We sell teaching robots to university labs and technical colleges, and customers now ask for identical modules that they can join into crawlers, arms and snakes.
Please design one such module: self-contained, battery-powered, with four driven axes. Two bend the body, and a face at each end turns.

1. Volume: 100 modules a year.
2. Cost: no more than 1,200 dollars to make one, and no more than 10,000 dollars of tooling in all.
3. Size: straight, with the end faces square to the body, no more than 230 mm long and 80 x 80 mm in section.
4. Mass: 1 kg.
5. Bending axes: 1.06 N m each, at least 80 degrees each way from straight, at least 120 degrees/s unloaded.
6. End faces: 0.26 N m each, turning without end, at least 50 rpm unloaded. The module must drive and crawl on a flat floor.
7. Payload: 0.2 kg on an end face, lifted at full stretch.
8. It must hold any pose with the power off.
9. Docking: six outward faces must take our accessory plates. Each needs four M3 threads, 31.3 mm from one centre line of the face and 24.4 mm from the other, repeated by quarter turns, for M3 x 8 countersunk screws. Two modules must also bolt together end to end.
10. 5 V and a two-wire data bus at all six faces, for plug-in sensors.
11. A 7.4 V lithium pack, changed without tools, good for 30 minutes of mixed classroom use.
12. Indoors and dry, on dusty floors, gripped and carried by students.

We are a general engineering workshop with machining, sheet metal, 3D printing and electronics assembly. Local firms do our moulding, casting, gear cutting, heat treatment and grinding.

The designer's answer:

The docking pattern sizes the body. An M3 thread that students use daily needs a steel insert, 5 mm across. At 31.3 mm from the centre line, with 2.4 mm of metal outside it, the half-width is 36.2 mm and the section 72.4 mm square. That leaves room under the 80 mm limit.

The worst lift is at one bending axis, with everything beyond it straight out. I budget 0.25 kg for the middle of the body, 0.33 kg for each half and 0.09 kg for each turning face. With the mass centres at 36, 103 and 133 mm and the payload at 140 mm, the moment is 9.81 x (0.25 x 0.036 + 0.33 x 0.103 + 0.09 x 0.133 + 0.2 x 0.140) = 0.81 N m. The 1.06 N m asked for leaves 0.25 N m to accelerate.

**Two halves on a centre link**

Two D-shaped halves hinge on an oval link. Each half is a fork 24 mm wide, and the 22.9 mm link lies in it, held from both sides by bearings 28 mm apart. The hinges are 73 mm apart, so that the halves lie side by side when folded, 0.6 mm clear.

I first consider putting the hinge motors in the link, to keep the halves light. The link is 66 mm wide inside. The battery takes 18.3 mm of that and the computer 17 mm, so 31 mm remains, and two 16 mm motors side by side need 32 mm before any mounts. End to end they are 80 mm long, more than the link's 73 mm straight sides. The motors go into the halves, and the link keeps the battery, main board and computer.

**Holding a pose with the power off**

A spur or planetary drive would need a brake on each of four axes. A worm does both jobs if its lead angle is below the friction angle, about 6 degrees with grease. With module 0.8, one start and a 9.2 mm pitch diameter, the lead angle is asin(0.8/9.2) = 5 degrees. Two starts would give 10 degrees and run back.

The price is efficiency: tan 5 / tan 11 = 0.45, and 0.43 with a pair of mitre gears. A 45-tooth hinge wheel then asks 1.06 / (45 x 0.43) = 0.055 N m of its motor. A 16 mm brushed gear motor gives 0.068 N m at 1.45 A. Its 1125 rpm becomes 25 rpm, or 150 degrees/s. I rate the hinge's peak at 1.44 N m, a little under the driver's limit, which is 1.44/0.018 = 80 N at the teeth.

The end faces have 60-tooth wheels. They need 0.26 / (60 x 0.43) = 0.010 N m of a motor that gives 0.017 N m, and turn at 3840/60 = 64 rpm.

The worms are case-hardened 16MnCr5, ground and polished, and the wheels phosphor bronze. The wheels are hobbed straight across without a throat, so each is lapped in with its own worm and the two stay a pair.

The hinge worm can't have its motor in line. Worm and journal reach 19 mm from the hinge and the motor is 40 mm long, so the two end at 59 mm, and the frame plate's back is at 54 mm. The motor therefore lies across the half and drives through steel mitre gears. The worm's two bearings share one U-shaped aluminium block, let into the drive cover, so the thrust cannot tip it.

The hinge pin doesn't turn. Its collar, 10 mm across flats, is pressed into the link and locked by a nut. The wheel sits on a hexagon on the pin, and the worm walks round it, carrying the half along.

**An end face that turns and lets a plug through**

A round face would roll best. But the docking holes lie 39.7 mm from the centre, and with their countersinks a disc has to be over 85 mm across, which breaks the 80 mm limit. I keep the face square with 18 mm corners. It then lifts the body by 7.5 mm at each corner, where sharp corners would lift it 15 mm. The face with the payload carries 7.3 N at a lever of at most 18.2 mm, so it needs 0.13 N m to climb over a corner, before any drag of the body on the floor.

The end contacts must not twist a cable. I fix their board to the bracket inside the half and leave a 32.4 mm hole through faceplate, hub and wheel. No slip ring is needed. Flat on the bracket, the contacts would lie 19 mm inside the hole, out of a plug's reach. So their board is 30.4 mm across and stands on a post in the hole, which brings them to 0.7 mm from the face. Two joined modules keep 1.4 mm between their contacts, and the posts can stay.

A thin-section ball bearing and a nylon thrust ring carry the hub round that hole. The ring weighs 6.5 g, where a needle thrust bearing weighs 29 g. It drags more: under a module that stands on one face with the payload on top, 12 N x 0.2 x 0.027 m = 0.065 N m, or 0.0025 N m at the motor. A module held out level by one face, with the payload on the other, tips the ring: 1.4 N m over 55 mm presses its edge with 25 N. That drags with 25 N x 0.2 x 0.030 m = 0.15 N m, or 0.006 N m at the motor. The angle encoder has to stand beside it, driven 4:1 by a toothed belt. It gives the angle within a quarter turn, and a magnet passing a switch once a turn tells which quarter.

The docking holes in the faceplate are countersunk from behind. Turned about 38 degrees, the plate brings all four out past the body, where a key reaches them.

**Materials at 100 a year**

Housing, lid, battery cover, cheeks, bracket, frame plate, hub, hub pulley, end post and thrust ring make eleven different plastic pieces. Eleven moulds would pass the 10,000 dollar tooling limit, so they are machined, the thrust ring from nylon, which slides well on acetal, and the others from acetal. Acetal weighs about half as much as aluminium, takes pressed bearings and needs no paint. The side covers, faceplates and small blocks are aluminium 6061-T6, where threads, wear or thin sections ask for it. The covers are pocketed 1.5 mm deep inside to save mass. That is 10 g less for the four than at 1.2 mm, and the 1.16 mm left is just as thick as an M2 countersink is deep.

**Wiring, assembly and service**

One sheathed 13-core cable, 3 mm thick, crosses each hinge. It rolls between the link's wall and a drum round the pin, and leaves through a curved slot in the lid. A junction board in each half gives every motor, encoder and port its own socket.

The link is built first, with pins, board, cables and lid. Each turning-face unit is built on its frame plate, then slipped over the end post on the bracket, joined to the bracket and the encoder cheek, and lowered onto the pin. The drive cheek and hinge wheel follow from the other side. The hinge drive comes in complete on its cover, and the encoder cover closes last, when all leads are plugged in. The battery slides onto blades in the link, behind a cover with one thumb screw.

**Check against the brief**

- Size: met, 206 mm long and 72.4 mm square.
- Mass: missed by 0.09 kg. My budget adds to 0.25 + 2 x 0.33 + 2 x 0.09 = 1.09 kg, with the nylon thrust rings and the deep pockets in the covers. The clutches, friction rings and folding ring named below come on top and are still to be weighed. Would you accept that?
- Bending axes: 90 degrees each way and 150 degrees/s met by calculation. The 1.06 N m is to be tested with the friction rings named below, which take from the motors' spare torque. The end stops are in the controller only.
- End faces: 64 rpm met by calculation. The 0.26 N m is not shown: with the module held out level, it takes 0.010 + 0.006 = 0.016 N m of the motor's 0.017 N m, on an assumed friction of 0.2, and the friction rings named below take more. If a test finds too little torque left, needle thrust bearings must replace the nylon rings, at 45 g more for the two. In a U fold they must stay square, or their corners meet.
- Driving and crawling: to be tested. The ride is bumpy, and when the module is straight both faces turn on one axis, so the body tilts until an edge drags on the floor and takes the reaction.
- Payload: met by calculation only with the other end bolted down, since a free module would tip. It takes 0.81 N m of the 1.06 N m, or 0.87 N m if the payload's centre stands 30 mm off the face.
- Holding: missed. The margin is one degree of friction angle, and vibration may eat it. A friction ring on each worm shaft must add drag, to be set by test. Its seat is still to be worked out, since a face worm has only 0.3 mm between its ends and the bearings. The hinge motors have 0.068 - 0.055 = 0.013 N m to spare, the face motors 0.017 - 0.010 = 0.007 N m, of which the thrust ring can take 0.006 N m when the module is held out level. That leaves 0.001 N m for a face's friction ring.
- Docking: met on six faces, for accessory plates at least 4.2 mm thick; through thinner ones an M3 x 8 screw, which may be 8.29 mm long and has 4.1 mm of room at the tightest hole, can touch the face encoder's block. Are yours that thick? Bolting end to end is met, with 8 - 4.76 = 3.2 mm of screw in the other module's inserts. Two side covers cannot bolt directly to each other, since only the faceplates have through holes.
- 5 V and data: the bus reaches all six faces, but a full 5 V is not shown there. A protective diode, a fuse and the thin cores each take a part, and the converter's output must be worked out to make up for them. At the ends a plug needs a nose 1 mm long. The end post doesn't turn with the face, so a sensor must plug in through a hole in the accessory plate and stay free of it.
- Battery: tool-free change missed. The pack comes out with the halves straight, but the thumb screw's head lies sunk between the cheeks, 7.5 mm from each, and may need a coin. It must get a folding ring that swings out past the cheeks for the fingers and springs back to within the head's height, since the fork's floor passes close over it. The ring's pivot and spring are still to be worked out. Thirty minutes from 0.8 Ah allows 1.6 A on average; to be tested.
- Environment: missed. Covers keep hands out of the gears, but folding halves can pinch fingers. When a hinge stalls for 0.1 s in closing, the controller must run it back by 20 degrees, which is still to be programmed and helps only with the power on. A slipping clutch in each hinge, set by test a little above the 1.44 N m peak, must let a trapped finger be pulled free without power. How it fits between the pin and the wheel is still to be worked out. There are no seals, so dust is to be tested. One mitre gear runs 0.25 mm from a cheek's wall, and a dowel behind the wall stops a hard grip from closing that gap.
- Cost: not costed. Machining without moulds, brushed motors, and worms in place of brakes serve it. Quotes for the parts and assembly, and for jigs and cutters against the 10,000 dollars of tooling, must come in before release.

Two limits belong in the manual. A hinge cannot raise a second module held straight out: 1.09 x 9.81 x 0.170 = 1.82 N m, above its 1.44 N m peak. Nor can it hold one there, since the clutch would slip and let it sink. Nor is an end face rated to swing its own bent body against gravity, which can take 0.54 N m. The flex life of the hinge cables also needs a test.

**Trapped fingers and creeping hinges**

The clutches, the friction rings and the thumb screw's folding ring are not in the model that follows. The clutches and the friction rings hold up its release to students; the folding ring must be settled before the series.

design.py (build123d, millimetres) builds the pieces and their assembly, and ends with product, the parts list, where each made piece names the folder of its shop programs. Its other words: bodies: what moves as one, the first standing still; joins: how the copies of a body hold; cables: drawn only; order: each copy with the way it comes from, and how far; show: about six seconds of the product at work; yearly: how many are made in a year; spec: the ratings, loads, sizes and flows of such a product; balances: it walks, flies, swims or balances. Part 1 of 3:

FILE: design.py
"""A four-axis module for reconfigurable robots.

Two halves hinge on a centre link, and each ends in a faceplate that turns without end.
In a half, X runs from the hinge to the faceplate and Z along the pivot, toward the encoder side.
The drive side is laid out turned over about X, so that both cheeks are open toward their own +Z.
"""

import math

from build123d import *


# ---- Outer sizes
SIDE = 72.4
HALF = SIDE / 2
HINGE_PITCH = 73
FOLD = 88
HINGE_TRAVEL = 90  # each way from straight
END = 60.4  # hinge to the outer face of the frame plate
FRAME_T = 6.35
FRAME_X = END - FRAME_T
FORK_X = 38  # hinge to the floor of the fork
FORK = 24
COVER_T = 2.66
CHEEK_Z = HALF - COVER_T
FACE_T, FACE_GAP, FACE_CORNER = 4.76, 1.5, 18  # 3/16 in plate
FACE_X = END + FACE_GAP
BORE = 32.4  # hub bore and side window
WINDOW_X = END - HALF
LINK_R, LINK_T = 35.6, 22.9
LINK_Z = LINK_T / 2
EDGE = 0.3  # edge breaks and lead-ins
FINE_EDGE = 0.2  # breaks the faceplate's back edge, bore and docking holes
PLAY = 0.05  # spigots, tenons and recesses

# ---- Threads: pitch and clearance hole
PITCH = {1.6: 0.35, 2: 0.4, 2.5: 0.45, 3: 0.5, 5: 0.8}
CLEAR = {1.6: 1.8, 2: 2.2, 2.5: 2.7, 3: 3.4}
SINK = 4.5  # ISO 10642 M2
FINE_INSERT, FINE_BUSH, FINE_PIVOT = 0.5, 0.75, 1
SHORT_THREAD, FOOT_THREAD, LID_THREAD, HUB_THREAD, POST_THREAD = 4.6, 4.8, 5.1, 6.8, 7.1  # depths


def ring_of(radius, count, start=0):
    return [(radius * math.cos(math.radians(start + 360 * k / count)), radius * math.sin(math.radians(start + 360 * k / count))) for k in range(count)]


def quarters(a, b, x=0):
    return [(x + a, b), (x - b, a), (x - a, -b), (x + b, -a)]


def both_sides(x, y):
    return [(x, y), (x, -y)]


# ---- Docking faces
DOCK_A, DOCK_B = 31.3, 24.4  # iMobot docking pattern, for countersunk M3x8
DOCK_RELIEF = (4.4, 2, 3.5)  # wide, into the frame plate's edge and from its inner face: room for a docking screw's tip
DOCK_RELIEFS = [(DOCK_B, CHEEK_Z), (-DOCK_B, -CHEEK_Z)]
INSERT_D, COVER_INSERT_L, FACE_INSERT_L, DOCK_SINK = 5, 2.6, 4.7, 6
FACE_INSERTS, DOCK_HOLES = quarters(DOCK_A, DOCK_B), quarters(DOCK_B, DOCK_A)
COVER_INSERTS = quarters(DOCK_A, DOCK_B, WINDOW_X)
SENSOR_HOLES, SENSOR_HOLE, SENSOR_SINK = [(WINDOW_X + x, y) for x, y in ring_of(17.8, 4, 45)], 1.6, 2.1
CORNER_SCREWS = both_sides(END - FRAME_T / 2, 29.7)
CHEEK_SCREWS = [*both_sides(6.4, 33.3), (-31.8, 0)]
EAR, EAR_BORE, EAR_DEPTH = 15.2, 4, 2
CARRIER_SCREWS = both_sides(WINDOW_X + EAR, EAR)
SPARE_HOLE = (23.3, 28.6)
RIM_THREAD, COVER_POCKET, COVER_RIM, COVER_PAD = 6, 1.5, 3, 4.2

# ---- Cheeks and bracket, inside
WALL, FLOOR, RIM_BOSS, POCKET_R = 2, 2, 2.9, 3.5
FLOOR_Z = FORK / 2 + FLOOR
FLOOR_END, TONGUE_X, TONGUE_W, NOTCH_R = 39.6, 43.4, 27, 1.7
TENON_W, TENON_CHAMFER = 10, 1.2
TONGUE_SCREWS = both_sides(40.9, 9.6)
FRAME_SCREWS = [*both_sides(33.5, 8.8), *both_sides(-33.5, 8.8)]
DOWELS, DOWEL_D, DOWEL_L, DOWEL_DEPTH, DOWEL_FITS = both_sides(33.9, 5), 2, 8, 4.4, (2, 2.02)  # set the face worm's centre distance: pressed into the bracket, sliding in the frame
WALL_DOWEL, WALL_DOWEL_L, WALL_DOWEL_DEPTH, WALL_DOWEL_FIT = (WALL + PLAY + DOWEL_D / 2 - HALF, 23), 6, 3.7, 1.95  # pressed into the frame: backs the cheek's wall beside the mitre gears
BACK_X, ARM_Y = 45, 31.6  # front of the bracket's back wall; inside of its thick arm
CHAMBER_X, CHAMBER_Y = 41.6, (-34.65, -22.8)  # room for the face worm
CHANNEL_X, CHANNEL_Y = 40, 14.6  # cable way from cheek to cheek
GROOVE_W, GROOVE_X = 3.4, 40.6
BOSS_R, BOSS_Z, BOSS_LIP = 8, 17.2, 10.4  # round the pivot bearing
CABLE_R, CABLE_ANGLE, CABLE_HOLE = 17, 118, 9  # the hinge cable's plugs pass this hole
GUIDE_SCREW = (23, 30.2)  # in the fork
CABLE_HOLES = both_sides(*ring_of(CABLE_R, 1, CABLE_ANGLE)[0])

# ---- Junction board, in the encoder cheek
JUNCTION_T, JUNCTION_SCREWS = 1.2, [(12.5, 17), (35.5, -7.5)]
JUNCTION_OUTLINE = [(15.5, -12), (39, -12), (39, -4), (TONGUE_X, -4), (TONGUE_X, 11), (39.4, 11), (39.4, 20.4), (9.4, 20.4), (9.4, 11), (15.5, 11)]
SOCKETS = {"motors": (22.6, 16.8), "hinge motor": (34.2, 16.8), "signals": (22.8, 8.8), "face encoder": (33.6, 8.8), "hinge encoder": (19.3, 3.3), "drive port": (27, 3.3), "end port": (35, 3.3),
           "face motor": (20.6, -6.2), "side port": (29.5, -2.2)}  # all are plugged from above

# ---- Worm gears: one thread form for all four
MODULE, STARTS, WORM_PD, PRESSURE, BACKLASH = 0.8, 1, 9.2, 20, 0.1
LEAD_ANGLE = math.degrees(math.asin(MODULE * STARTS / WORM_PD))
AXIAL_MODULE = MODULE / math.cos(math.radians(LEAD_ANGLE))  # along the worm, and round the wheel
FLANK = math.tan(math.radians(PRESSURE)) * AXIAL_MODULE / MODULE  # slope of the flanks in that section
LEAD = math.pi * AXIAL_MODULE * STARTS
WORM_OD, WORM_ROOT = WORM_PD + 2 * MODULE, WORM_PD - 2.5 * MODULE
WORM_GAP = math.pi * AXIAL_MODULE / 2 - 2.5 * MODULE * FLANK  # at the root
HINGE_TEETH, FACE_TEETH = 45, 60

# ---- Bearings (bore, outside, width, flange, its width)
PIVOT_BEARING, WORM_BEARING, CROSS_BEARING = (6, 12, 4, 0, 0), (4, 11, 4, 12.5, 1), (3, 6, 2.5, 7.2, 0.6)
HUB_BEARING = (44.45, 53.975, 4.76, 0, 0)
PIVOT_FIT, HUB_FIT, WORM_FIT, CROSS_FIT = 11.94, 53.88, 10.99, 5.99  # their press seats; tighter in acetal than in aluminium
THRUST_OD, THRUST_T = 63.5, 3.6

# ---- Motors and mitre gears
MOTOR_D, MOTOR_CAN, HINGE_HEAD, FACE_HEAD, MOTOR_PILOT, TERMINAL = 16, 22, 16, 12, 8, 1.8
SHAFT_D, SHAFT_FLAT, FLAT_L = 3, 1.1, 6.8
MOTOR_SCREWS = [(6, 0), (-6, 0)]
MOTOR_BLOCK_W, MOTOR_BLOCK_T, MOTOR_RISE, MOTOR_BLOCK_TOP, PILOT_SLOT = 16.4, 4, 8.2, 4.2, 5
MOTOR_FEET = [4.6, -4.6]
MITRE_MODULE, MITRE_TEETH, MITRE_FACE, MITRE_HUB, MITRE_BACKLASH = 0.5, 20, 2.5, 8, 0.06
MITRE_BACK, MITRE_SCREW, SHAFT_GAP = 11, 8.6, 3.8  # corner of the two shafts to a gear's back, to its set screw and to each shaft's end
SET_SCREW_D, SET_SCREW_L = 2.5, 3
MOTOR_BACK = 15.5  # corner to the motor's face

# ---- Ports
PORT_D, PORT_T, PORT_SCREW = 34.4, 1.2, (-10, 0)
END_BOARD_D, END_RISE, END_WALL = 30.4, 18.4, 1.5  # the end port stands on a post in the hub's bore
STRIP_X, STRIP_SIZE, EYE_PITCH, CONTACTS, CONTACT_PITCH = 5, (4.8, 23, 2.2), 16.8, 10, 1
PORT_PLUG, PLUG_WINDOW = (-3.8, 1.5), (6.8, 12.4)  # JST SH on the back
PLUG_WINDOW_AT = (PORT_PLUG[0], -0.7)
CARRIER_R, CARRIER_T, CARRIER_EAR, CARRIER_BOSS = 18.5, 3.1, 3, 6.1
CARRIER_LUG = (23.7, -16)  # on the drive side it takes the clamp that keeps the leads out of the gears

# ---- Hinge drive, in the drive side's coordinates
HINGE_Y = -(HINGE_TEETH * MODULE + WORM_PD) / 2
HINGE_Z = CHEEK_Z - CARRIER_T - MOTOR_RISE
BLOCK_SCREWS = [(14.2, -19.6), (-14.2, -19.6)]
BLOCK_T, BLOCK_EYE, BLOCK_FOOT, BLOCK_BRIDGE, BLOCK_SUNK = 4, 6.6, 5.3, 4, 0.6  # each wall, its radius, half the foot's width, the bridge between the walls, the recess
BLOCK_END, BLOCK_BASE = BLOCK_SCREWS[0][0] + BLOCK_T / 2, CHEEK_Z + BLOCK_SUNK - HINGE_Z
BLOCK_ROOM = 0.12  # along the recess: the block's two ends are faced in separate set-ups
BRIDGE_HOLE_AT, BRIDGE_HOLE = COVER_INSERTS[2], 5.3  # room for a cover insert and the tip of its docking screw
CLIP_GROOVE, CLIP_OD, CLIP_T, CLIP_SLOT, CLIP_LAND = 3.2, 7, 0.6, 0.7, 1.2  # DIN 6799 3.2
CLIP_AT = BLOCK_END + WORM_BEARING[4]  # the bearings' flanges lie outside the walls
WORM_SHOULDER, JOURNAL_END = CLIP_AT - WORM_BEARING[2], CLIP_AT + CLIP_SLOT + CLIP_LAND
HINGE_THREAD, WORM_NECK, NECK_R = 13, 5, 0.5
HINGE_CORNER = 30.9
HINGE_WHEEL_W, WHEEL_HUB, WHEEL_NOSE, WHEEL_TOP = 5, 12, 7.5, 25.5
WHEEL_HOLES, WHEEL_HOLE, WHEEL_RIM, WHEEL_DISH = ring_of(10.6, 6), 8, 30.4, 3

# ---- Pivot
SPLINE_AF, PIVOT_BODY, PIVOT_THREAD, PIVOT_STEP = 5.2, 8, 5, 6.8
COLLAR_D, COLLAR_AF, COLLAR_T = 19.05, 10, 4  # at 1.44 N m its flats press on the acetal with 8 MPa
COLLAR_POCKET, PIVOT_BORE = (20.4, COLLAR_AF - 0.04, 2.1), PIVOT_BODY - 0.03  # long, wide and corners; both are press fits
PIVOT_TOP, PIVOT_BOTTOM, PIVOT_NUT_Z, RELIEF = 23, -31.8, 2, 1.5
HINGE_ENCODER_D, HINGE_ENCODER_H, HINGE_ENCODER_FOOT = 16, 9, 1.5
ENCODER_SCREWS = [(10.5, 0), (-10.5, 0)]

# ---- Faceplate unit
HUB_D = HUB_BEARING[0]
HUB_SCREW_R = 19.05
HUB_SCREWS, WHEEL_SCREWS = ring_of(HUB_SCREW_R, 6, 90), ring_of(HUB_SCREW_R, 3)
FACE_SKIN = 1.8  # the faceplate at its bore
HUB_END = FACE_X + FACE_T - FACE_SKIN
THRUST_END = END + THRUST_T
FRAME_LIP, HUB_FLANGE_D, HUB_FLANGE_T, SPIGOT_D, SPIGOT_L = 51, 47.4, 1, 42, 0.6
HUB_X, RECESS_DEPTH = FRAME_X - HUB_FLANGE_T, SPIGOT_L  # the spigots bottom, so that the wheel's screws clamp through solid
THRUST_RECESS, THRUST_DEPTH = THRUST_OD + 0.5, THRUST_END - FACE_X + PLAY  # with end float for the two bearings
PULLEY_W, FACE_WHEEL_W, WHEEL_RISE, WHEEL_BOSS = 3.2, 4, 0.3, 45
WHEEL_SLOT_R, WHEEL_SLOT_W, WHEEL_SLOT_SWEEP = 18.8, 2.8, 90
INDEX_D, INDEX_T, INDEX_ANGLE, INDEX_ROOM = 3, 2, 17, 14  # the magnet in the wheel, and the degrees that it takes from a slot
INDEX_AT, INDEX_HOLE = ring_of(HUB_SCREW_R, 1, INDEX_ANGLE)[0], INDEX_D + 0.1
PULLEY_X = HUB_X - PULLEY_W
FACE_WORM_X = PULLEY_X - WHEEL_RISE - FACE_WHEEL_W / 2
FACE_WORM_Y = -(FACE_TEETH * MODULE + WORM_PD) / 2
FACE_MOTOR_Z, MOTOR_SLANT = FLOOR_Z + MOTOR_RISE, 14
FACE_THREAD, WORM_HUB, WORM_HUB_D, WORM_FACE, WORM_FACE_D, PIN_D = 8.4, 3, 6.4, 0.3, 4.2, 1.5
PIN_Z = -(FACE_THREAD + WORM_HUB) / 2
CROSS_TOP, CROSS_BOTTOM = FACE_THREAD / 2 + WORM_FACE, -FACE_THREAD / 2 - WORM_HUB - WORM_FACE
CROSS_BLOCK_T, CROSS_EYE, CROSS_ARM, CROSS_ARM_AT, CROSS_SCREW = 2.6, 3.8, (5, 13.4), (-5.2, 4.1), (-5.2, 8.2)
CROSS_NOSE = (-3.2, 0.8)  # reaches the frame plate, so that the two frame screws beside the worm clamp through the blocks
CROSS_EYE_L = 9.6  # leads their force past the bearing
CROSS_TIP, CROSS_LEAD_IN = FRAME_X - FACE_WORM_X, 0.5
CROSS_SCREW_AT = (FACE_WORM_X + CROSS_SCREW[0], FACE_WORM_Y + CROSS_SCREW[1])
LEDGES = (CROSS_TOP + CROSS_BEARING[4], CROSS_BOTTOM - CROSS_BEARING[4])

# ---- Encoder belt, GT2
BELT_PITCH, BELT_W, BELT_TEETH, BELT_LINE, BELT_BACK = 2, 3, 84, 0.254, 0.376
BELT_TOOTH = [(0.2, 0.66), (0.44, 0.42), (0.54, 0)]
HUB_TEETH, ENCODER_TEETH, GROOVE_D, GROOVE_DEPTH = 72, 18, 1.2, 0.76  # one turn of the encoder to each side of the square faceplate
BELT_CENTRES, BELT_ANGLE = 34.64, -38.5
FACE_ENCODER = ring_of(BELT_CENTRES, 1, BELT_ANGLE)[0]
FACE_ENCODER_D, FACE_ENCODER_H, BUSH_D = 12, 6, 6
ENCODER_BLOCK_X, ENCODER_PLATE, ENCODER_FOOT = 46.2, 3, 4
ENCODER_BLOCK_Y, ENCODER_BLOCK_Z = (22.6, 33.9), (-32.1, -17)
ENCODER_FEET, BELT_SETTING = [(27.3, -30.2), (32.1, -30.2)], 2  # holes that let the block slide to tension the belt

# ---- Centre link, inside
LINK_WALL, LINK_FLOOR, LID_T, LID_RIM, LID_GAP, POST_R = 2.5, 1.5, 1.6, 1.5, 0.1, 3
DRUM_R, NUT_ROOM, COLLAR_BOSS, COLLAR_BOSS_Z = 10.8, 19, 26.4, -5.5  # each hinge cable winds on a drum, in which the pivot's nut lies sunk
PIVOTS = [(-HINGE_PITCH / 2, 0), (HINGE_PITCH / 2, 0)]
LID_SCREWS = [(-51.8, -27.5), (-51.8, 27.5), (51.8, -27.5), (42.3, 20.7)]
THUMB_BLOCK_X, THUMB_BLOCK_Y = 47, LID_SCREWS[3][1] - POST_R
SLOT_START, SLOT_SWEEP, SLOT_W = 150, 195, 7
LID_HOLE = 7  # steadies the pivot against tilting
PORTS = {"button": (-22, 2.4, 6, 2), "jack": (-9, 3.7, 5.4, 5.8), "switch": (2, 2.2, 5, 2.6), "usb": (16.2, 2.4, 10, 3),  # x, z, wide, high
         "lamp": (8.3, 1.5, 2.4, 1.3)}  # a cutter's width high
PORT_CORNER, PORT_BAY = 0.62, 32  # the wall is thin as far as the bay reaches, so that plugs seat
BATTERY, BATTERY_Y, BAY_W = (57, 18.3, 18.8), 12.6, 57.6  # the bay guides the pack onto its plug
BLADES, BLADE_PITCH, BLADE = 6, 2.5, (0.6, 4.8, 3.6)  # thick, long, high
BATTERY_PLUG, BLADE_PIN, PIN_HOLE = (17, 6.6, 5), 0.7, 1.1
BLADE_PINS = [((k - (BLADES - 1) / 2) * BLADE_PITCH, BATTERY_Y - 5) for k in range(BLADES)]
BATTERY_PAD = (30, 3, 10)  # stuck on the pack; the cover squeezes it to 2
BAY_POST = (-BAY_W / 2 - POST_R, 22)
HATCH_T, HATCH_X, HATCH_TAB, HATCH_HOOK, HOOK_T = 2.7, (-36, 37.4), 49.2, 2.2, 2
NOTCH_X, NOTCH_Y, THUMB_X = (34.5, 51.7), 27.2, 43
MAIN_T, MAIN_TOP = 1.6, 0.9
MAIN_OUTLINE = [(26, -33.8), (28, -32.8), (40, -32.8), (46, -27), (46, -12.6), (25, -12.6), (25, 12.2)]  # and mirrored
MAIN_SCREWS = [(-28.5, -29.4), (25, -29.4), (-13.5, 8), (13.5, 8)]
HARNESS_PLUG = (44, -19.5)  # the sockets' mouths: motors on top of each wing, signals under it
CLAMP_X, CLAMP_W, CLAMP_T, CLAMP_REACH, HARNESS_D = 54.5, 4, 0.6, 6.1, 3
CLAMP_RISE = HARNESS_D / 2 + CLAMP_T
CLAMP_SCREWS = [(side * CLAMP_X, HARNESS_PLUG[1] + CLAMP_REACH) for side in (-1, 1)]
COMPUTER, COMPUTER_AT, COMPUTER_SOCKET = (58, 17, 4.2), (0, -17.4), 21

FLIP = Rot(180, 0, 0)
UP, DOWN = (Align.CENTER, Align.CENTER, Align.MIN), (Align.CENTER, Align.CENTER, Align.MAX)


# ---- Features
def level(z):
    return Plane.XY.offset(z)


def under(z):
    """A face that looks down. Its y runs against the piece's."""
    return Plane((0, 0, z), (1, 0, 0), (0, 0, -1))


def turned_over(points):
    return [(x, -y) for x, y in points]


def drill(face, points, d, depth, sink=0):
    """Holes from a face inward, with a 90 degree countersink."""
    with Locations(face), Locations(*points):
        Cylinder(d / 2, depth, align=DOWN, mode=Mode.SUBTRACT)
        if sink:
            Cone(d / 2, sink / 2, (sink - d) / 2, align=DOWN, mode=Mode.SUBTRACT)


def core_depth(d, depth):
    return depth + 1.75 * PITCH[d]


def blind_thread(face, points, d, depth):
    drill(face, points, d - PITCH[d], core_depth(d, depth))
    drill(face, points, d, depth)


def corners(sketch, test):
    return [v for v in sketch.vertices() if test(v.X, v.Y)]


def milled(sketch, radius):
    """The outline as a cutter leaves it: a pocket with its corners rounded, or, with a negative radius, a plate with fillets in its nooks."""
    face = sketch.face()
    return Face(face.outer_wire().offset_2d(-radius).offset_2d(radius), face.inner_wires())


def section(points):
    """Half a turned section from (diameter, z) points."""
    with BuildSketch(Plane.XZ) as half:
        with BuildLine():
            Polyline(*[(d / 2, z) for d, z in points], close=True)
        make_face()
    return half.sketch


def d_outline(radius, end):
    with BuildSketch() as outline:
        Circle(radius)
        Rectangle(end, 2 * radius, align=(Align.MIN, Align.CENTER))
    return outline.sketch


def span(x0, x1, y0, y1, radius=0, mode=Mode.ADD):
    with Locations(((x0 + x1) / 2, (y0 + y1) / 2)):
        if radius:
            RectangleRounded(x1 - x0, y1 - y0, radius, mode=mode)
        else:
            Rectangle(x1 - x0, y1 - y0, mode=mode)


def arc_slot(centre, radius, start, sweep, width, mode=Mode.ADD):
    SlotArc(Edge.make_circle(radius, level(0).shift_origin(Vector(*centre)), start, start + sweep), width, mode=mode)


def slab(x0, x1, y0, y1, z0, z1, mode=Mode.ADD):
    with Locations(((x0 + x1) / 2, (y0 + y1) / 2, (z0 + z1) / 2)):
        Box(x1 - x0, y1 - y0, z1 - z0, mode=mode)


def shaft_flat(end):
    """The flat for a mitre gear's set screw, toward +Y."""
    slab(-SHAFT_D, SHAFT_D, SHAFT_FLAT, SHAFT_D, end - FLAT_L, end, Mode.SUBTRACT)


def seat(origin, z, x):
    return Plane(origin, x, z).location


# ---- Where the motors stand: Z is the shaft, -Y the block's foot
FACE_MOTOR_WAY = Vector(1, 0, 0).rotate(Axis.Z, -MOTOR_SLANT)
FACE_CORNER_AT = Vector(FACE_WORM_X, FACE_WORM_Y, FACE_MOTOR_Z)
FACE_MOTOR = seat(FACE_CORNER_AT - FACE_MOTOR_WAY * MOTOR_BACK, FACE_MOTOR_WAY, Vector(0, 0, 1).cross(FACE_MOTOR_WAY))
HINGE_MOTOR = seat((HINGE_CORNER, HINGE_Y + MOTOR_BACK, HINGE_Z), (0, -1, 0), (-1, 0, 0))


def motor_feet(motor, shift=0):
    feet = [(motor * Pos(x, 0, MOTOR_BLOCK_T / 2)).position for x in MOTOR_FEET]
    return [(foot.X - shift, foot.Y) for foot in feet]


# ---- Covers and faceplate
def cover_pocket():
    """Saves weight inside the cover, round the pads for screws, inserts, the worm block and the board's carrier."""
    with BuildSketch() as room:
        add(d_outline(HALF - COVER_RIM, FRAME_X))
        with Locations(*COVER_INSERTS, *CHEEK_SCREWS):
            Circle(COVER_PAD, mode=Mode.SUBTRACT)
        span(-HALF, BLOCK_END + COVER_RIM, -HALF, HINGE_Y + BLOCK_FOOT + COVER_RIM, COVER_PAD, mode=Mode.SUBTRACT)
        with Locations((WINDOW_X, 0)):
            Circle(CARRIER_R, mode=Mode.SUBTRACT)
        for x, y in CARRIER_SCREWS:
            SlotCenterPoint(((x + WINDOW_X) / 2, y / 2), (x, y), 2 * CARRIER_EAR, mode=Mode.SUBTRACT)
    return milled(room.sketch, POCKET_R)


def cover_blank():
    with BuildPart() as cover:
        extrude(d_outline(HALF, END), amount=COVER_T)
        extrude(cover_pocket(), amount=COVER_POCKET, dir=(0, 0, 1), mode=Mode.SUBTRACT)
        chamfer(cover.edges().group_by(Axis.Z)[-1], EDGE)
        top = level(COVER_T)
        drill(top, [(WINDOW_X, 0)], BORE, COVER_T, BORE + 2 * EDGE)
        drill(top, CORNER_SCREWS + CHEEK_SCREWS, CLEAR[2], COVER_T, SINK)
        drill(top, COVER_INSERTS, INSERT_D, COVER_T)
        drill(top, SENSOR_HOLES, SENSOR_HOLE, COVER_T, SENSOR_SINK)
        drill(top, CARRIER_SCREWS, CLEAR[2], COVER_T)
        drill(top, CARRIER_SCREWS, EAR_BORE, EAR_DEPTH)
    return cover.part


def make_encoder_cover():
    with BuildPart() as cover:
        add(cover_blank())
        drill(level(COVER_T), [SPARE_HOLE], CLEAR[2], COVER_T, SINK)
    return cover.part


def block_recess():
    """Its sides set the worm's centre distance, and its ends back the block's two countersunk screws against the thrust; the cutter runs out at the corners."""
    long, wide, run_out = 2 * BLOCK_END + BLOCK_ROOM, 2 * BLOCK_FOOT + PLAY, NOTCH_R / 2
    with BuildSketch() as recess:
        with Locations((0, HINGE_Y)):
            Rectangle(long, wide)
            with GridLocations(long - 2 * run_out, wide - 2 * run_out, 2, 2):
                Circle(NOTCH_R)
    return recess.sketch


def make_drive_cover():
    with BuildPart() as cover:
        add(cover_blank())
        drill(level(COVER_T), BLOCK_SCREWS, CLEAR[2], COVER_T, SINK)
        extrude(block_recess(), amount=BLOCK_SUNK, mode=Mode.SUBTRACT)
    return cover.part


def make_faceplate():
    with BuildPart() as plate:
        with BuildSketch():
            RectangleRounded(SIDE, SIDE, FACE_CORNER)
        extrude(amount=FACE_T)
        chamfer(plate.edges().group_by(Axis.Z)[-1], EDGE)
        chamfer(plate.edges().group_by(Axis.Z)[0], FINE_EDGE)
        drill(level(FACE_T), [(0, 0)], BORE, FACE_T, BORE + 2 * FINE_EDGE)
        drill(under(0), [(0, 0)], THRUST_RECESS, THRUST_DEPTH)
        drill(under(0), [(0, 0)], HUB_D + PLAY, FACE_T - FACE_SKIN)  # pilot for the hub
        drill(level(FACE_T), HUB_SCREWS, CLEAR[2], FACE_SKIN, SINK)
        drill(level(FACE_T), FACE_INSERTS, INSERT_D, FACE_T)
        drill(level(FACE_T), DOCK_HOLES, CLEAR[3], FACE_T / 2, CLEAR[3] + 2 * FINE_EDGE)
        drill(under(0), turned_over(DOCK_HOLES), CLEAR[3], FACE_T, DOCK_SINK)
    return plate.part


# ---- Body of a half
def cheek_room(pads=()):
    with BuildSketch() as room:
        add(d_outline(HALF - WALL, END))
        with Locations(*CHEEK_SCREWS):
            Circle(RIM_BOSS, mode=Mode.SUBTRACT)
        for x, y in pads:
            SlotCenterPoint((x, HALF), (x, y), 2 * POST_R, mode=Mode.SUBTRACT)
    return milled(room.sketch, POCKET_R)


def floor_opening():
    """The floor ends short of the gears, but for a tongue that is screwed to the bracket."""
    inner = HALF - WALL
    with BuildSketch() as opening:
        span(FLOOR_END, END, -inner, inner)
        span(FORK_X, TONGUE_X, -TONGUE_W / 2, TONGUE_W / 2, mode=Mode.SUBTRACT)
        span(FORK_X, END, -(TENON_W + PLAY) / 2, (TENON_W + PLAY) / 2)
        fillet(corners(opening, lambda x, y: x < FLOOR_END + 0.01), NOTCH_R)
    return opening.sketch


def cheek_blank(boss_length, pads=()):
    with BuildPart() as cheek:
        with BuildSketch(level(FORK / 2)):
            add(d_outline(HALF, FRAME_X))
        extrude(amount=CHEEK_Z - FORK / 2)
        for z, room in ((BOSS_Z, cheek_room()), (FLOOR_Z, cheek_room(pads))):
            with BuildSketch(level(z)):
                add(room)
            extrude(amount=HALF, mode=Mode.SUBTRACT)
        extrude(floor_opening(), amount=FLOOR_Z, dir=(0, 0, 1), mode=Mode.SUBTRACT)
        with BuildSketch(level(FLOOR_Z)):
            SlotOverall(boss_length, 2 * BOSS_R)
        extrude(amount=BOSS_Z - FLOOR_Z)
        drill(level(BOSS_Z), [(0, 0)], BOSS_LIP, BOSS_Z)
        drill(under(FORK / 2), [(0, 0)], PIVOT_FIT, PIVOT_BEARING[2], PIVOT_FIT + 2 * EDGE)
        drill(level(FLOOR_Z), TONGUE_SCREWS, CLEAR[2], FLOOR)
        blind_thread(level(CHEEK_Z), CHEEK_SCREWS, 2, RIM_THREAD)
    return cheek.part


def make_drive_cheek():
    with BuildPart() as cheek:
        add(cheek_blank(2 * BOSS_R + 2))
    return cheek.part


def make_encoder_cheek():
    with BuildPart() as cheek:
        add(cheek_blank(2 * (ENCODER_SCREWS[0][0] + POST_R), [GUIDE_SCREW]))
        with Locations(level(FLOOR_Z)), Locations(*JUNCTION_SCREWS):
            Cylinder(POST_R, BOSS_Z - FLOOR_Z, align=UP)
        drill(level(BOSS_Z), ENCODER_SCREWS + JUNCTION_SCREWS, 2, BOSS_Z)
        drill(level(FLOOR_Z), CABLE_HOLES, CABLE_HOLE, FLOOR)  # the front half uses one, the rear half the other
        drill(under(FORK / 2), turned_over(motor_feet(FACE_MOTOR)), CLEAR[2], FLOOR, SINK)
        drill(under(FORK / 2), turned_over([GUIDE_SCREW]), 2, BOSS_Z - FORK / 2, SINK)  # tapped: the screw stays in as a stud
    return cheek.part


def make_bracket():
    with BuildPart() as bracket:
        with BuildSketch(level(-FORK / 2)):
            span(FORK_X, FRAME_X, -HALF, HALF)
            span(BACK_X, END, CHAMBER_Y[0], ARM_Y, mode=Mode.SUBTRACT)
            span(CHAMBER_X, END, *CHAMBER_Y, mode=Mode.SUBTRACT)
            span(CHANNEL_X, END, CHANNEL_Y, ARM_Y, mode=Mode.SUBTRACT)
        extrude(amount=FORK)
        with BuildSketch(level(-FLOOR_Z)) as tenon:
            span(FORK_X, BACK_X - PORT_T, -TENON_W / 2, TENON_W / 2)
            chamfer(corners(tenon, lambda x, y: x < FORK_X + 0.01), TENON_CHAMFER)
        extrude(amount=2 * FLOOR_Z)
        front, back = Plane.YZ.offset(BACK_X), Plane((FORK_X, 0, 0), (0, 1, 0), (-1, 0, 0))
        drill(front, [(0, 0)], PORT_D + 0.2, PORT_T)
        with BuildSketch(Plane.YZ.offset(GROOVE_X)):  # way for the end board's lead
            with Locations((-PLUG_WINDOW_AT[1], PLUG_WINDOW_AT[0])):
                RectangleRounded(*PLUG_WINDOW[::-1], NOTCH_R)
            span(0, CHANNEL_Y + 1, PORT_PLUG[0] - GROOVE_W / 2, PORT_PLUG[0] + GROOVE_W / 2)
        extrude(amount=BACK_X - GROOVE_X, mode=Mode.SUBTRACT)
        drill(front, [(0, PORT_SCREW[0])], 3, BACK_X - FORK_X)
        drill(back, FRAME_SCREWS, CLEAR[2], FRAME_X - FORK_X, SINK)
        drill(Plane.YZ.offset(FRAME_X), DOWELS, DOWEL_FITS[0], DOWEL_DEPTH)
        drill(Plane.YZ.offset(FRAME_X), DOWELS, DOWEL_D - 0.2, DOWEL_DEPTH + 0.6)
        for ledge, way in zip(LEDGES, (1, -1)):  # seats of the cross shaft's blocks
            with BuildSketch(level(ledge)):
                x, y = FACE_WORM_X + CROSS_ARM_AT[0], FACE_WORM_Y + CROSS_ARM_AT[1]
                span(x - CROSS_ARM[0] / 2, FACE_WORM_X, y - (CROSS_ARM[1] + PLAY) / 2, y + (CROSS_ARM[1] + PLAY) / 2, NOTCH_R)
            extrude(amount=way * FORK / 2, mode=Mode.SUBTRACT)
        drill(level(LEDGES[0]), [CROSS_SCREW_AT], 2 - PITCH[2], FORK)
        drill(level(LEDGES[0]), [CROSS_SCREW_AT], 2, RIM_THREAD)
        drill(under(LEDGES[1]), turned_over([CROSS_SCREW_AT]), 2, RIM_THREAD)
        blind_thread(level(FORK / 2), TONGUE_SCREWS, 2, SHORT_THREAD)
        blind_thread(under(-FORK / 2), TONGUE_SCREWS, 2, SHORT_THREAD)
    return bracket.part


def make_frame_plate():
    with BuildPart() as frame:
        Box(SIDE, 2 * CHEEK_Z, FRAME_T, align=UP)
        drill(level(FRAME_T), [(0, 0)], FRAME_LIP, FRAME_T)
        drill(under(0), [(0, 0)], HUB_FIT, HUB_BEARING[2], HUB_FIT + 2 * EDGE)
        drill(level(FRAME_T), FRAME_SCREWS, 2, FRAME_T)
        drill(level(FRAME_T), ENCODER_FEET, 1.6, FRAME_T)
        drill(under(0), DOWELS, DOWEL_FITS[1], DOWEL_DEPTH, DOWEL_D + 2 * EDGE)
        drill(under(0), DOWELS, DOWEL_D - 0.2, DOWEL_DEPTH + 0.6)
        drill(under(0), turned_over([WALL_DOWEL]), WALL_DOWEL_FIT, WALL_DOWEL_DEPTH, DOWEL_D + 2 * EDGE)
        wide, into, deep = DOCK_RELIEF
        with BuildSketch():
            with Locations(*DOCK_RELIEFS):
                RectangleRounded(wide, 2 * into, NOTCH_R)
        extrude(amount=deep, mode=Mode.SUBTRACT)
        for way in (1, -1):
            edge = Plane((0, way * CHEEK_Z, FRAME_T / 2), (1, 0, 0), (0, way, 0))
            blind_thread(edge, [(y, 0) for _, y in CORNER_SCREWS], 2, RIM_THREAD)
    return frame.part


# ---- Gears
def profile_shift(teeth):
    """Brings a helical wheel to the size of a straight one."""
    return teeth * (MODULE - AXIAL_MODULE) / (2 * MODULE)


def wheel_outline(teeth, turn):
    """Involute teeth, one of them on +X before the turn."""
    pitch, reference, alpha = teeth * MODULE / 2, teeth * AXIAL_MODULE / 2, math.atan(FLANK)
    base, root, tip = reference * math.cos(alpha), pitch - 1.25 * MODULE, pitch + MODULE
    thickness = math.pi * AXIAL_MODULE / 2 + 2 * profile_shift(teeth) * MODULE * FLANK - BACKLASH

    def half_angle(r):
        here = math.acos(min(base / r, 1))
        return math.degrees(thickness / (2 * reference) + FLANK - alpha - math.tan(here) + here)

    with BuildSketch() as outline:
        with BuildLine():
            for k in range(teeth):
                middle = turn + 360 * k / teeth
                rising = [ring_of(r, 1, middle - half_angle(r))[0] for r in (root, pitch, tip)]
                falling = [ring_of(r, 1, middle + half_angle(r))[0] for r in (tip, pitch, root)]
                ThreePointArc(*rising)
                Line(rising[-1], falling[0])
                ThreePointArc(*falling)
                Line(falling[-1], ring_of(root, 1, middle + 360 / teeth - half_angle(root))[0])
        make_face()
    return outline.face()


def wheel_rim(teeth, width):
    """Right-handed teeth at the worm's lead angle, about z = 0."""
    # A hob that runs straight across cuts no throat. Each wheel is lapped in with its polished worm, 0.04 deep, until they touch along 2 mm:
    # a hinge's rated torque then presses one tooth with 360 MPa, or the two in mesh with 250
    twist = math.degrees(width * math.tan(math.radians(LEAD_ANGLE)) / (teeth * AXIAL_MODULE))
    return [Pos(0, 0, way * width / 2) * wheel_outline(teeth, way * twist) for way in (-1, 1)]


def worm_grooves(length):
    """Turn by turn; at z = 0 the groove lies on +X."""
    flank = (WORM_OD - WORM_ROOT + 0.4) / 2 * FLANK
    with BuildPart() as turn:
        with BuildLine() as path:
            Helix(LEAD, LEAD, WORM_PD / 2)
        sweep(section([(WORM_ROOT, -WORM_GAP / 2), (WORM_OD + 0.4, -WORM_GAP / 2 - flank), (WORM_OD + 0.4, WORM_GAP / 2 + flank), (WORM_ROOT, WORM_GAP / 2)]),
              path.line, is_frenet=True)
    count = math.ceil((length / 2 + MODULE * 1.5) / LEAD)
    return [Pos(0, 0, k * LEAD) * turn.part for k in range(-count, count)]


HINGE_WORM_END = HINGE_CORNER - SHAFT_GAP
JOURNAL_D = WORM_BEARING[0]
HINGE_WORM = [(0, -JOURNAL_END), (JOURNAL_D - 2 * EDGE, -JOURNAL_END), (JOURNAL_D, EDGE - JOURNAL_END),
              (JOURNAL_D, -WORM_SHOULDER), (WORM_NECK, -WORM_SHOULDER), (WORM_NECK, -HINGE_THREAD / 2), (WORM_OD - 2, -HINGE_THREAD / 2), (WORM_OD, 1 - HINGE_THREAD / 2),
              (WORM_OD, HINGE_THREAD / 2 - 1), (WORM_OD - 2, HINGE_THREAD / 2), (WORM_NECK, HINGE_THREAD / 2), (WORM_NECK, WORM_SHOULDER), (JOURNAL_D, WORM_SHOULDER),
              (JOURNAL_D, JOURNAL_END), (SHAFT_D, JOURNAL_END + 0.5), (SHAFT_D, HINGE_WORM_END - EDGE), (SHAFT_D - 2 * EDGE, HINGE_WORM_END), (0, HINGE_WORM_END)]


def make_hinge_worm():
    with BuildPart() as worm:
        revolve(section(HINGE_WORM), Axis.Z)
        necks = worm.edges().filter_by(GeomType.CIRCLE).filter_by(lambda edge: math.isclose(2 * edge.radius, WORM_NECK))
        fillet(necks.sort_by(Axis.Z)[1:3], NECK_R)
        for groove in worm_grooves(HINGE_THREAD):
            add(groove, mode=Mode.SUBTRACT)
        for way in (1, -1):  # for the clips
            revolve(section([(d, way * z) for d, z in ((CLIP_GROOVE, CLIP_AT), (CLIP_OD, CLIP_AT), (CLIP_OD, CLIP_AT + CLIP_SLOT), (CLIP_GROOVE, CLIP_AT + CLIP_SLOT))]), Axis.Z, mode=Mode.SUBTRACT)
        shaft_flat(HINGE_WORM_END)
    return worm.part


FACE_WORM = [(SHAFT_D, CROSS_BOTTOM), (WORM_FACE_D, CROSS_BOTTOM), (WORM_FACE_D, CROSS_BOTTOM + WORM_FACE), (WORM_HUB_D, CROSS_BOTTOM + WORM_FACE), (WORM_HUB_D, -FACE_THREAD / 2),
             (WORM_OD - 1, -FACE_THREAD / 2), (WORM_OD, 0.5 - FACE_THREAD / 2), (WORM_OD, FACE_THREAD / 2 - 0.5), (WORM_OD - 1, FACE_THREAD / 2),
             (WORM_FACE_D, FACE_THREAD / 2), (WORM_FACE_D, CROSS_TOP), (SHAFT_D, CROSS_TOP)]


PIN_WAY = FACE_MOTOR_WAY.rotate(Axis.Z, -90)


def make_face_worm():
    with BuildPart() as worm:
        revolve(section(FACE_WORM), Axis.Z)
        for groove in worm_grooves(FACE_THREAD):
            add(groove, mode=Mode.SUBTRACT)
        drill(Plane(PIN_WAY * WORM_HUB_D / 2 + Vector(0, 0, PIN_Z), z_dir=PIN_WAY), [(0, 0)], PIN_D, WORM_HUB_D)
    return worm.part


CROSS_ENDS = (CROSS_BOTTOM - CROSS_BEARING[2] - EDGE, FACE_MOTOR_Z - SHAFT_GAP)
CROSS_D = SHAFT_D - 0.025  # the worm slides on; retaining compound holds the lower bearing
CROSS_SHAFT = [(0, CROSS_ENDS[0]), (CROSS_D - 2 * EDGE, CROSS_ENDS[0]), (CROSS_D, CROSS_ENDS[0] + EDGE), (CROSS_D, CROSS_ENDS[1] - EDGE), (CROSS_D - 2 * EDGE, CROSS_ENDS[1]), (0, CROSS_ENDS[1])]


def make_cross_shaft():
    with BuildPart() as shaft:
        revolve(section(CROSS_SHAFT), Axis.Z)
        shaft_flat(CROSS_ENDS[1])
        drill(Plane((0, SHAFT_D / 2, PIN_Z), z_dir=(0, 1, 0)), [(0, 0)], PIN_D, SHAFT_D)
    return shaft.part


WHEEL_SEAT = FORK / 2 + PIVOT_BEARING[2] - HINGE_Z
HINGE_WHEEL_HUB = [(0, WHEEL_SEAT), (WHEEL_NOSE, WHEEL_SEAT), (WHEEL_NOSE, BOSS_Z + 0.5 - HINGE_Z), (WHEEL_HUB, BOSS_Z + 0.5 - HINGE_Z), (WHEEL_HUB, WHEEL_TOP - HINGE_Z), (0, WHEEL_TOP - HINGE_Z)]
SPLINE_TURN = FOLD - 90


def make_hinge_wheel():
    with BuildPart() as wheel:
        loft(wheel_rim(HINGE_TEETH, HINGE_WHEEL_W), ruled=True)
        drill(level(HINGE_WHEEL_W / 2), [(0, 0)], WHEEL_RIM, WHEEL_DISH)
        revolve(section(HINGE_WHEEL_HUB), Axis.Z)
        drill(level(HINGE_WHEEL_W / 2), WHEEL_HOLES, WHEEL_HOLE, HINGE_WHEEL_W)
        with BuildSketch():
            RegularPolygon(SPLINE_AF / 2, 6, major_radius=False, rotation=SPLINE_TURN)
        extrude(amount=HINGE_Z, both=True, mode=Mode.SUBTRACT)
    return wheel.part


def make_face_wheel():
    top = FACE_WHEEL_W / 2 + WHEEL_RISE
    with BuildPart() as wheel:
        loft(wheel_rim(FACE_TEETH, FACE_WHEEL_W), ruled=True)
        Cylinder(WHEEL_BOSS / 2, top, align=UP)
        drill(level(top), [(0, 0)], BORE, 2 * top)
        drill(level(top), [(0, 0)], SPIGOT_D, RECESS_DEPTH)
        drill(under(-FACE_WHEEL_W / 2), WHEEL_SCREWS, CLEAR[2], 2 * top, SINK)
        drill(under(-FACE_WHEEL_W / 2), turned_over([INDEX_AT]), INDEX_HOLE, INDEX_T)
        with BuildSketch():
            for k, short in enumerate((INDEX_ROOM, 0, 0)):
                arc_slot((0, 0), WHEEL_SLOT_R, 120 * k + 60 - WHEEL_SLOT_SWEEP / 2 + short, WHEEL_SLOT_SWEEP - short, WHEEL_SLOT_W)
        extrude(amount=top, both=True, mode=Mode.SUBTRACT)
    return wheel.part


# ---- Hub and encoder belt
HUB_L = HUB_END - HUB_X
HUB = [(BORE, RECESS_DEPTH), (SPIGOT_D, RECESS_DEPTH), (SPIGOT_D, 0), (HUB_FLANGE_D, 0), (HUB_FLANGE_D, HUB_FLANGE_T), (HUB_D, HUB_FLANGE_T),
       (HUB_D, HUB_L - EDGE), (HUB_D - 2 * EDGE, HUB_L), (BORE, HUB_L)]


def make_hub():
    with BuildPart() as hub:
        revolve(section(HUB), Axis.Z)
        blind_thread(level(HUB_L), HUB_SCREWS, 2, HUB_THREAD)
        blind_thread(under(RECESS_DEPTH), WHEEL_SCREWS, 2, SHORT_THREAD)
    return hub.part


def make_thrust_ring():
    with BuildPart() as ring:
        Cylinder(THRUST_OD / 2 - 0.1, THRUST_T, align=UP)
        drill(level(THRUST_T), [(0, 0)], HUB_D + 0.2, THRUST_T)
    return ring.part


def pitch_radius(teeth):
    return teeth * BELT_PITCH / (2 * math.pi)


BELT_SPREAD = math.asin((pitch_radius(HUB_TEETH) - pitch_radius(ENCODER_TEETH)) / BELT_CENTRES)
BELT_RUN = BELT_CENTRES * math.cos(BELT_SPREAD)


def on_belt(s, out):
    """The point s along the pitch line, clockwise from where it leaves the hub pulley, and out from it."""
    big, small, a = pitch_radius(HUB_TEETH), pitch_radius(ENCODER_TEETH), BELT_SPREAD
    if s < BELT_RUN:
        return (big + out) * math.sin(a) + s * math.cos(a), (big + out) * math.cos(a) - s * math.sin(a)
    s -= BELT_RUN
    if s < small * (math.pi - 2 * a):
        t = math.pi / 2 - a - s / small
        return BELT_CENTRES + (small + out) * math.cos(t), (small + out) * math.sin(t)
    s -= small * (math.pi - 2 * a)
    if s < BELT_RUN:
        return BELT_CENTRES + (small + out) * math.sin(a) - s * math.cos(a), -(small + out) * math.cos(a) - s * math.sin(a)
    t = a - math.pi / 2 - (s - BELT_RUN) / big
    return (big + out) * math.cos(t), (big + out) * math.sin(t)


BELT_PHASE = BELT_RUN + pitch_radius(ENCODER_TEETH) * (math.pi / 2 - BELT_SPREAD)  # one tooth lies on the line of centres


def make_belt():
    flank = [(u, -BELT_LINE - 0.02 - depth) for u, depth in BELT_TOOTH]
    tooth = [(-u, out) for u, out in flank[::-1]] + flank
    inside = [on_belt((BELT_PHASE + k * BELT_PITCH + u) % (BELT_TEETH * BELT_PITCH), out + 0.04) for k in range(BELT_TEETH) for u, out in tooth]
    a, b = on_belt(0, BELT_BACK), on_belt(BELT_RUN, BELT_BACK)
    with BuildPart() as belt:
        with BuildSketch():
            with BuildLine():
                Line(a, b)
                ThreePointArc(b, on_belt(BELT_PHASE, BELT_BACK), (b[0], -b[1]))
                Line((b[0], -b[1]), (a[0], -a[1]))
                ThreePointArc((a[0], -a[1]), (-pitch_radius(HUB_TEETH) - BELT_BACK, 0), a)
            make_face()
            Polygon(*inside[::-1], align=None, mode=Mode.SUBTRACT)
        extrude(amount=BELT_W / 2, both=True)
    return belt.part


def pulley_outline(teeth, start):
    tip = pitch_radius(teeth) - BELT_LINE
    with BuildSketch() as outline:
        Circle(tip)
        with PolarLocations(tip - GROOVE_DEPTH + GROOVE_D, teeth, start):
            SlotOverall(2 * GROOVE_D, GROOVE_D, mode=Mode.SUBTRACT)
    return outline.sketch


def make_hub_pulley():
    with BuildPart() as pulley:
        extrude(pulley_outline(HUB_TEETH, BELT_ANGLE), amount=PULLEY_W)
        with Locations((0, 0, -SPIGOT_L)):
            Cylinder((SPIGOT_D - PLAY) / 2, PULLEY_W + 2 * SPIGOT_L, align=UP)
        drill(level(PULLEY_W + SPIGOT_L), [(0, 0)], BORE, 2 * PULLEY_W)
        drill(level(PULLEY_W + SPIGOT_L), WHEEL_SCREWS, CLEAR[2], 2 * PULLEY_W)
    return pulley.part


PULLEY_BORE = SHAFT_D + 0.03  # for retaining compound

def make_encoder_pulley():
    with BuildPart() as pulley:
        extrude(pulley_outline(ENCODER_TEETH, 0), amount=PULLEY_W)
        drill(level(PULLEY_W), [(0, 0)], PULLEY_BORE, PULLEY_W, PULLEY_BORE + 2 * EDGE)
    return pulley.part


# ---- Blocks and carrier
def make_encoder_block():
    height = FRAME_X - ENCODER_BLOCK_X
    with BuildPart() as block:
        with BuildSketch():
            span(*ENCODER_BLOCK_Y, *ENCODER_BLOCK_Z, 1)
        extrude(amount=height)
        slab(0, SIDE, ENCODER_BLOCK_Z[0] + ENCODER_FOOT, 0, ENCODER_PLATE, height, Mode.SUBTRACT)
        drill(level(ENCODER_PLATE), [FACE_ENCODER], BUSH_D, ENCODER_PLATE)
        drill(level(height), ENCODER_FEET, BELT_SETTING, height)
    return block.part


def make_cross_block():
    with BuildPart() as block:
        with BuildSketch(mode=Mode.PRIVATE) as outline:
            RectangleRounded(CROSS_EYE_L, 2 * CROSS_EYE, NOTCH_R)
            span(0, CROSS_TIP, *CROSS_NOSE, EDGE)
            with Locations(CROSS_ARM_AT):
                RectangleRounded(*CROSS_ARM, NOTCH_R)
        extrude(milled(outline.sketch, -1.1), amount=CROSS_BLOCK_T, dir=(0, 0, 1))
        with BuildSketch(Plane.XZ):
            Polygon((CROSS_TIP - CROSS_LEAD_IN, 0), (CROSS_TIP, 0), (CROSS_TIP, CROSS_LEAD_IN), align=None)
        extrude(amount=CROSS_EYE, both=True, mode=Mode.SUBTRACT)
        drill(level(CROSS_BLOCK_T), [(0, 0)], CROSS_FIT, CROSS_BLOCK_T)
        drill(level(CROSS_BLOCK_T), [CROSS_SCREW], CLEAR[2], CROSS_BLOCK_T)
    return block.part


def on_foot(x, y):
    """A point of the cover, in the worm block's coordinates."""
    return y - HINGE_Y, BLOCK_BASE, x


def make_worm_block():
    """One U for both bearings; the worm goes in through a seat."""
    with BuildPart() as block:
        with BuildSketch() as outline:
            Circle(BLOCK_EYE)
            span(-BLOCK_FOOT, BLOCK_FOOT, 0, BLOCK_BASE)
            fillet(corners(outline, lambda x, y: 0 < y < BLOCK_EYE), POCKET_R + 1.5)
        extrude(amount=BLOCK_END, both=True)
        slab(-SIDE, SIDE, -SIDE, BLOCK_BASE - BLOCK_BRIDGE, BLOCK_T - BLOCK_END, BLOCK_END - BLOCK_T, Mode.SUBTRACT)
        for face in (level(BLOCK_END), under(-BLOCK_END)):
            drill(face, [(0, 0)], WORM_FIT, BLOCK_T, WORM_FIT + 2 * EDGE)
        for x, y in BLOCK_SCREWS:
            blind_thread(Plane(on_foot(x, y), z_dir=(0, 1, 0)), [(0, 0)], 2, SHORT_THREAD)
        drill(Plane(on_foot(*BRIDGE_HOLE_AT), z_dir=(0, 1, 0)), [(0, 0)], BRIDGE_HOLE, BLOCK_BRIDGE)
    return block.part


def make_motor_block():
    with BuildPart() as block:
        with BuildSketch() as outline:
            span(-MOTOR_BLOCK_W / 2, MOTOR_BLOCK_W / 2, -MOTOR_RISE, MOTOR_BLOCK_TOP)
            fillet(corners(outline, lambda x, y: y > 0), 2)
            Circle((MOTOR_PILOT + PLAY) / 2, mode=Mode.SUBTRACT)
            span(-PILOT_SLOT / 2, PILOT_SLOT / 2, 0, MOTOR_D, mode=Mode.SUBTRACT)  # open where the wall would be too thin
        extrude(amount=MOTOR_BLOCK_T)
        drill(level(MOTOR_BLOCK_T), MOTOR_SCREWS, CLEAR[1.6], MOTOR_BLOCK_T)
        blind_thread(Plane((0, -MOTOR_RISE, MOTOR_BLOCK_T / 2), (1, 0, 0), (0, -1, 0)), [(x, 0) for x in MOTOR_FEET], 2, FOOT_THREAD)
    return block.part


def make_board_carrier():
    with BuildPart() as carrier:
        with BuildSketch(mode=Mode.PRIVATE) as outline:
            Circle(CARRIER_R)
            for x, y in both_sides(EAR, EAR):
                SlotCenterPoint((x / 2, y / 2), (x, y), 2 * CARRIER_EAR)
            SlotCenterPoint((Vector(EAR, -EAR) + Vector(CARRIER_LUG)) / 2, CARRIER_LUG, 2 * CARRIER_EAR)
        extrude(milled(outline.sketch, -POCKET_R), amount=CARRIER_T, dir=(0, 0, -1))
        with Locations(PORT_SCREW):
            Cylinder(POST_R - 0.2, CARRIER_BOSS, align=DOWN)
        drill(level(0), [(0, 0)], PORT_D + 0.2, PORT_T)
        with BuildSketch():
            with Locations(PLUG_WINDOW_AT):
                RectangleRounded(*PLUG_WINDOW, NOTCH_R)
        extrude(amount=-CARRIER_BOSS, mode=Mode.SUBTRACT)
        drill(level(0), [*both_sides(EAR, EAR), CARRIER_LUG], 2, CARRIER_T)
        drill(level(-PORT_T), [PORT_SCREW], 3, CARRIER_BOSS)
        drill(level(0), motor_feet(HINGE_MOTOR, WINDOW_X), CLEAR[2], CARRIER_T, SINK + 2 * PORT_T)  # the heads lie under the board
    return carrier.part


def make_end_post():
    """A tube from the bracket into the hub's bore, clamped by the end board's screw; the lead runs inside."""
    with BuildPart() as post:
        Cylinder(PORT_D / 2, PORT_T, align=UP)
        Cylinder(END_BOARD_D / 2, END_RISE, align=UP)
        with BuildSketch(mode=Mode.PRIVATE) as room:
            Circle(END_BOARD_D / 2 - END_WALL)
            SlotCenterPoint((-HALF, 0), PORT_SCREW, 2 * POST_R - 0.4, mode=Mode.SUBTRACT)
        extrude(milled(room.sketch, NOTCH_R), amount=END_RISE, dir=(0, 0, 1), mode=Mode.SUBTRACT)
        drill(level(END_RISE), [PORT_SCREW], CLEAR[3], END_RISE)
    return post.part


def make_port_board(d):
    with BuildPart() as board:
        Cylinder(d / 2, PORT_T, align=UP)
        drill(level(PORT_T), [PORT_SCREW], 3.2, PORT_T)
    return board.part


def make_junction_board():
    with BuildPart() as board:
        with BuildSketch() as outline:
            Polygon(*JUNCTION_OUTLINE, align=None)
            fillet(outline.vertices(), 1)
        extrude(amount=JUNCTION_T)
        drill(level(JUNCTION_T), JUNCTION_SCREWS, CLEAR[2], JUNCTION_T)
    return board.part


# ---- Centre link
LID_Z, LINK_FLOOR_Z, MAIN_Z = LINK_Z - LID_T, LINK_FLOOR - LINK_Z, MAIN_TOP - MAIN_T
HATCH_Y = LINK_R - HATCH_T


def link_room(low):
    """The cavity, round the lid's posts and the thumb screw's block; low down, also round the board's posts at the wall; high up, with the ports' bay."""
    with BuildSketch() as room:
        SlotCenterToCenter(HINGE_PITCH, 2 * (LINK_R - LINK_WALL))
        with Locations(*LID_SCREWS[:3]):
            Circle(POST_R, mode=Mode.SUBTRACT)
        span(BAY_W / 2, THUMB_BLOCK_X, THUMB_BLOCK_Y, SIDE, POST_R, mode=Mode.SUBTRACT)
        span(THUMB_X, SIDE, NOTCH_Y - LINK_WALL, SIDE, mode=Mode.SUBTRACT)
        if low:
            for x, y in MAIN_SCREWS[:2]:
                SlotCenterPoint((x, -LINK_R), (x, y), 2 * POST_R, mode=Mode.SUBTRACT)
        else:
            span(-PORT_BAY, PORT_BAY, LID_RIM - LINK_R, 0, POCKET_R + 0.5)
    return milled(room.sketch, POCKET_R)


def make_link_housing():
    with BuildPart() as housing:
        with BuildSketch():
            SlotCenterToCenter(HINGE_PITCH, 2 * LINK_R)
        extrude(amount=LINK_Z, both=True)
        with BuildSketch(level(LID_Z)):
            SlotCenterToCenter(HINGE_PITCH, 2 * (LINK_R - LID_RIM))
        extrude(amount=LID_T, mode=Mode.SUBTRACT)
        for z, low in ((MAIN_Z, False), (LINK_FLOOR_Z, True)):
            with BuildSketch(level(z)):
                add(link_room(low))
            extrude(amount=LINK_T, mode=Mode.SUBTRACT)
        with Locations(level(LINK_FLOOR_Z)):
            with Locations(*PIVOTS):
                Cylinder(DRUM_R, LID_Z - LINK_FLOOR_Z, align=UP)
            with Locations(BAY_POST):
                Cylinder(POST_R, LID_Z - LINK_FLOOR_Z, align=UP)
        with BuildSketch(level(LINK_FLOOR_Z)):
            with Locations(*PIVOTS):
                SlotOverall(COLLAR_BOSS, 2 * DRUM_R)
        extrude(amount=COLLAR_BOSS_Z - LINK_FLOOR_Z)
        with BuildSketch(level(LINK_FLOOR_Z)):  # posts for the cables' clamps, and two for the board, which also stop the battery
            with Locations(*CLAMP_SCREWS):
                Circle(POST_R)
            for x, y in MAIN_SCREWS[2:]:
                span(x - POST_R, x + POST_R, y - POST_R, BATTERY_Y, POST_R - 1.5)
        extrude(amount=MAIN_Z - LINK_FLOOR_Z)
        drill(level(LID_Z), PIVOTS, NUT_ROOM, LID_Z - PIVOT_NUT_Z)
        drill(level(PIVOT_NUT_Z), PIVOTS, PIVOT_BORE, LINK_T)
        with BuildSketch(level(-LINK_Z)):  # the pivots' collars lie in these
            with Locations(*PIVOTS):
                RectangleRounded(*COLLAR_POCKET)
        extrude(amount=COLLAR_T, mode=Mode.SUBTRACT)
        for mouth in housing.faces().sort_by(Axis.Z)[0].inner_wires():
            chamfer(mouth.edges(), EDGE)
        blind_thread(level(LID_Z), LID_SCREWS, 2, LID_THREAD)
        blind_thread(level(MAIN_Z), MAIN_SCREWS, 2.5, POST_THREAD)
        blind_thread(level(MAIN_Z), CLAMP_SCREWS, 2, POST_THREAD)
        slab(HATCH_X[0], NOTCH_X[0], HATCH_Y, SIDE, -LINK_Z, LINK_Z, Mode.SUBTRACT)
        slab(*NOTCH_X, NOTCH_Y, SIDE, -LINK_Z, LINK_Z, Mode.SUBTRACT)
        slab(0, BAY_W / 2, LID_SCREWS[3][1], SIDE, LINK_FLOOR_Z, LINK_Z, Mode.SUBTRACT)  # the battery's way in
        drill(Plane((THUMB_X, NOTCH_Y, 0), z_dir=(0, 1, 0)), [(0, 0)], 3, NOTCH_Y - THUMB_BLOCK_Y)
        with BuildSketch(Plane.XZ.offset(LINK_R)):
            for x, z, wide, high in PORTS.values():
                with Locations((x, z)):
                    RectangleRounded(wide, high, PORT_CORNER)
        extrude(amount=-LINK_WALL, mode=Mode.SUBTRACT)
    return housing.part


def make_link_lid():
    with BuildPart() as lid:
        with BuildSketch():
            SlotCenterToCenter(HINGE_PITCH, 2 * (LINK_R - LID_RIM - LID_GAP))
            span(-SIDE, SIDE, HATCH_Y - LID_GAP, SIDE, mode=Mode.SUBTRACT)
            span(NOTCH_X[0] - NOTCH_R, SIDE, NOTCH_Y - LID_GAP, SIDE, NOTCH_R, mode=Mode.SUBTRACT)
            for pivot, start in zip(PIVOTS, (180 - SLOT_START - SLOT_SWEEP, SLOT_START)):  # the hinge cables swing in these
                arc_slot(pivot, CABLE_R, start, SLOT_SWEEP, SLOT_W, Mode.SUBTRACT)
        extrude(amount=LID_T)
        drill(level(LID_T), PIVOTS, LID_HOLE, LID_T)
        drill(level(LID_T), LID_SCREWS, CLEAR[2], LID_T, SINK)
    return lid.part
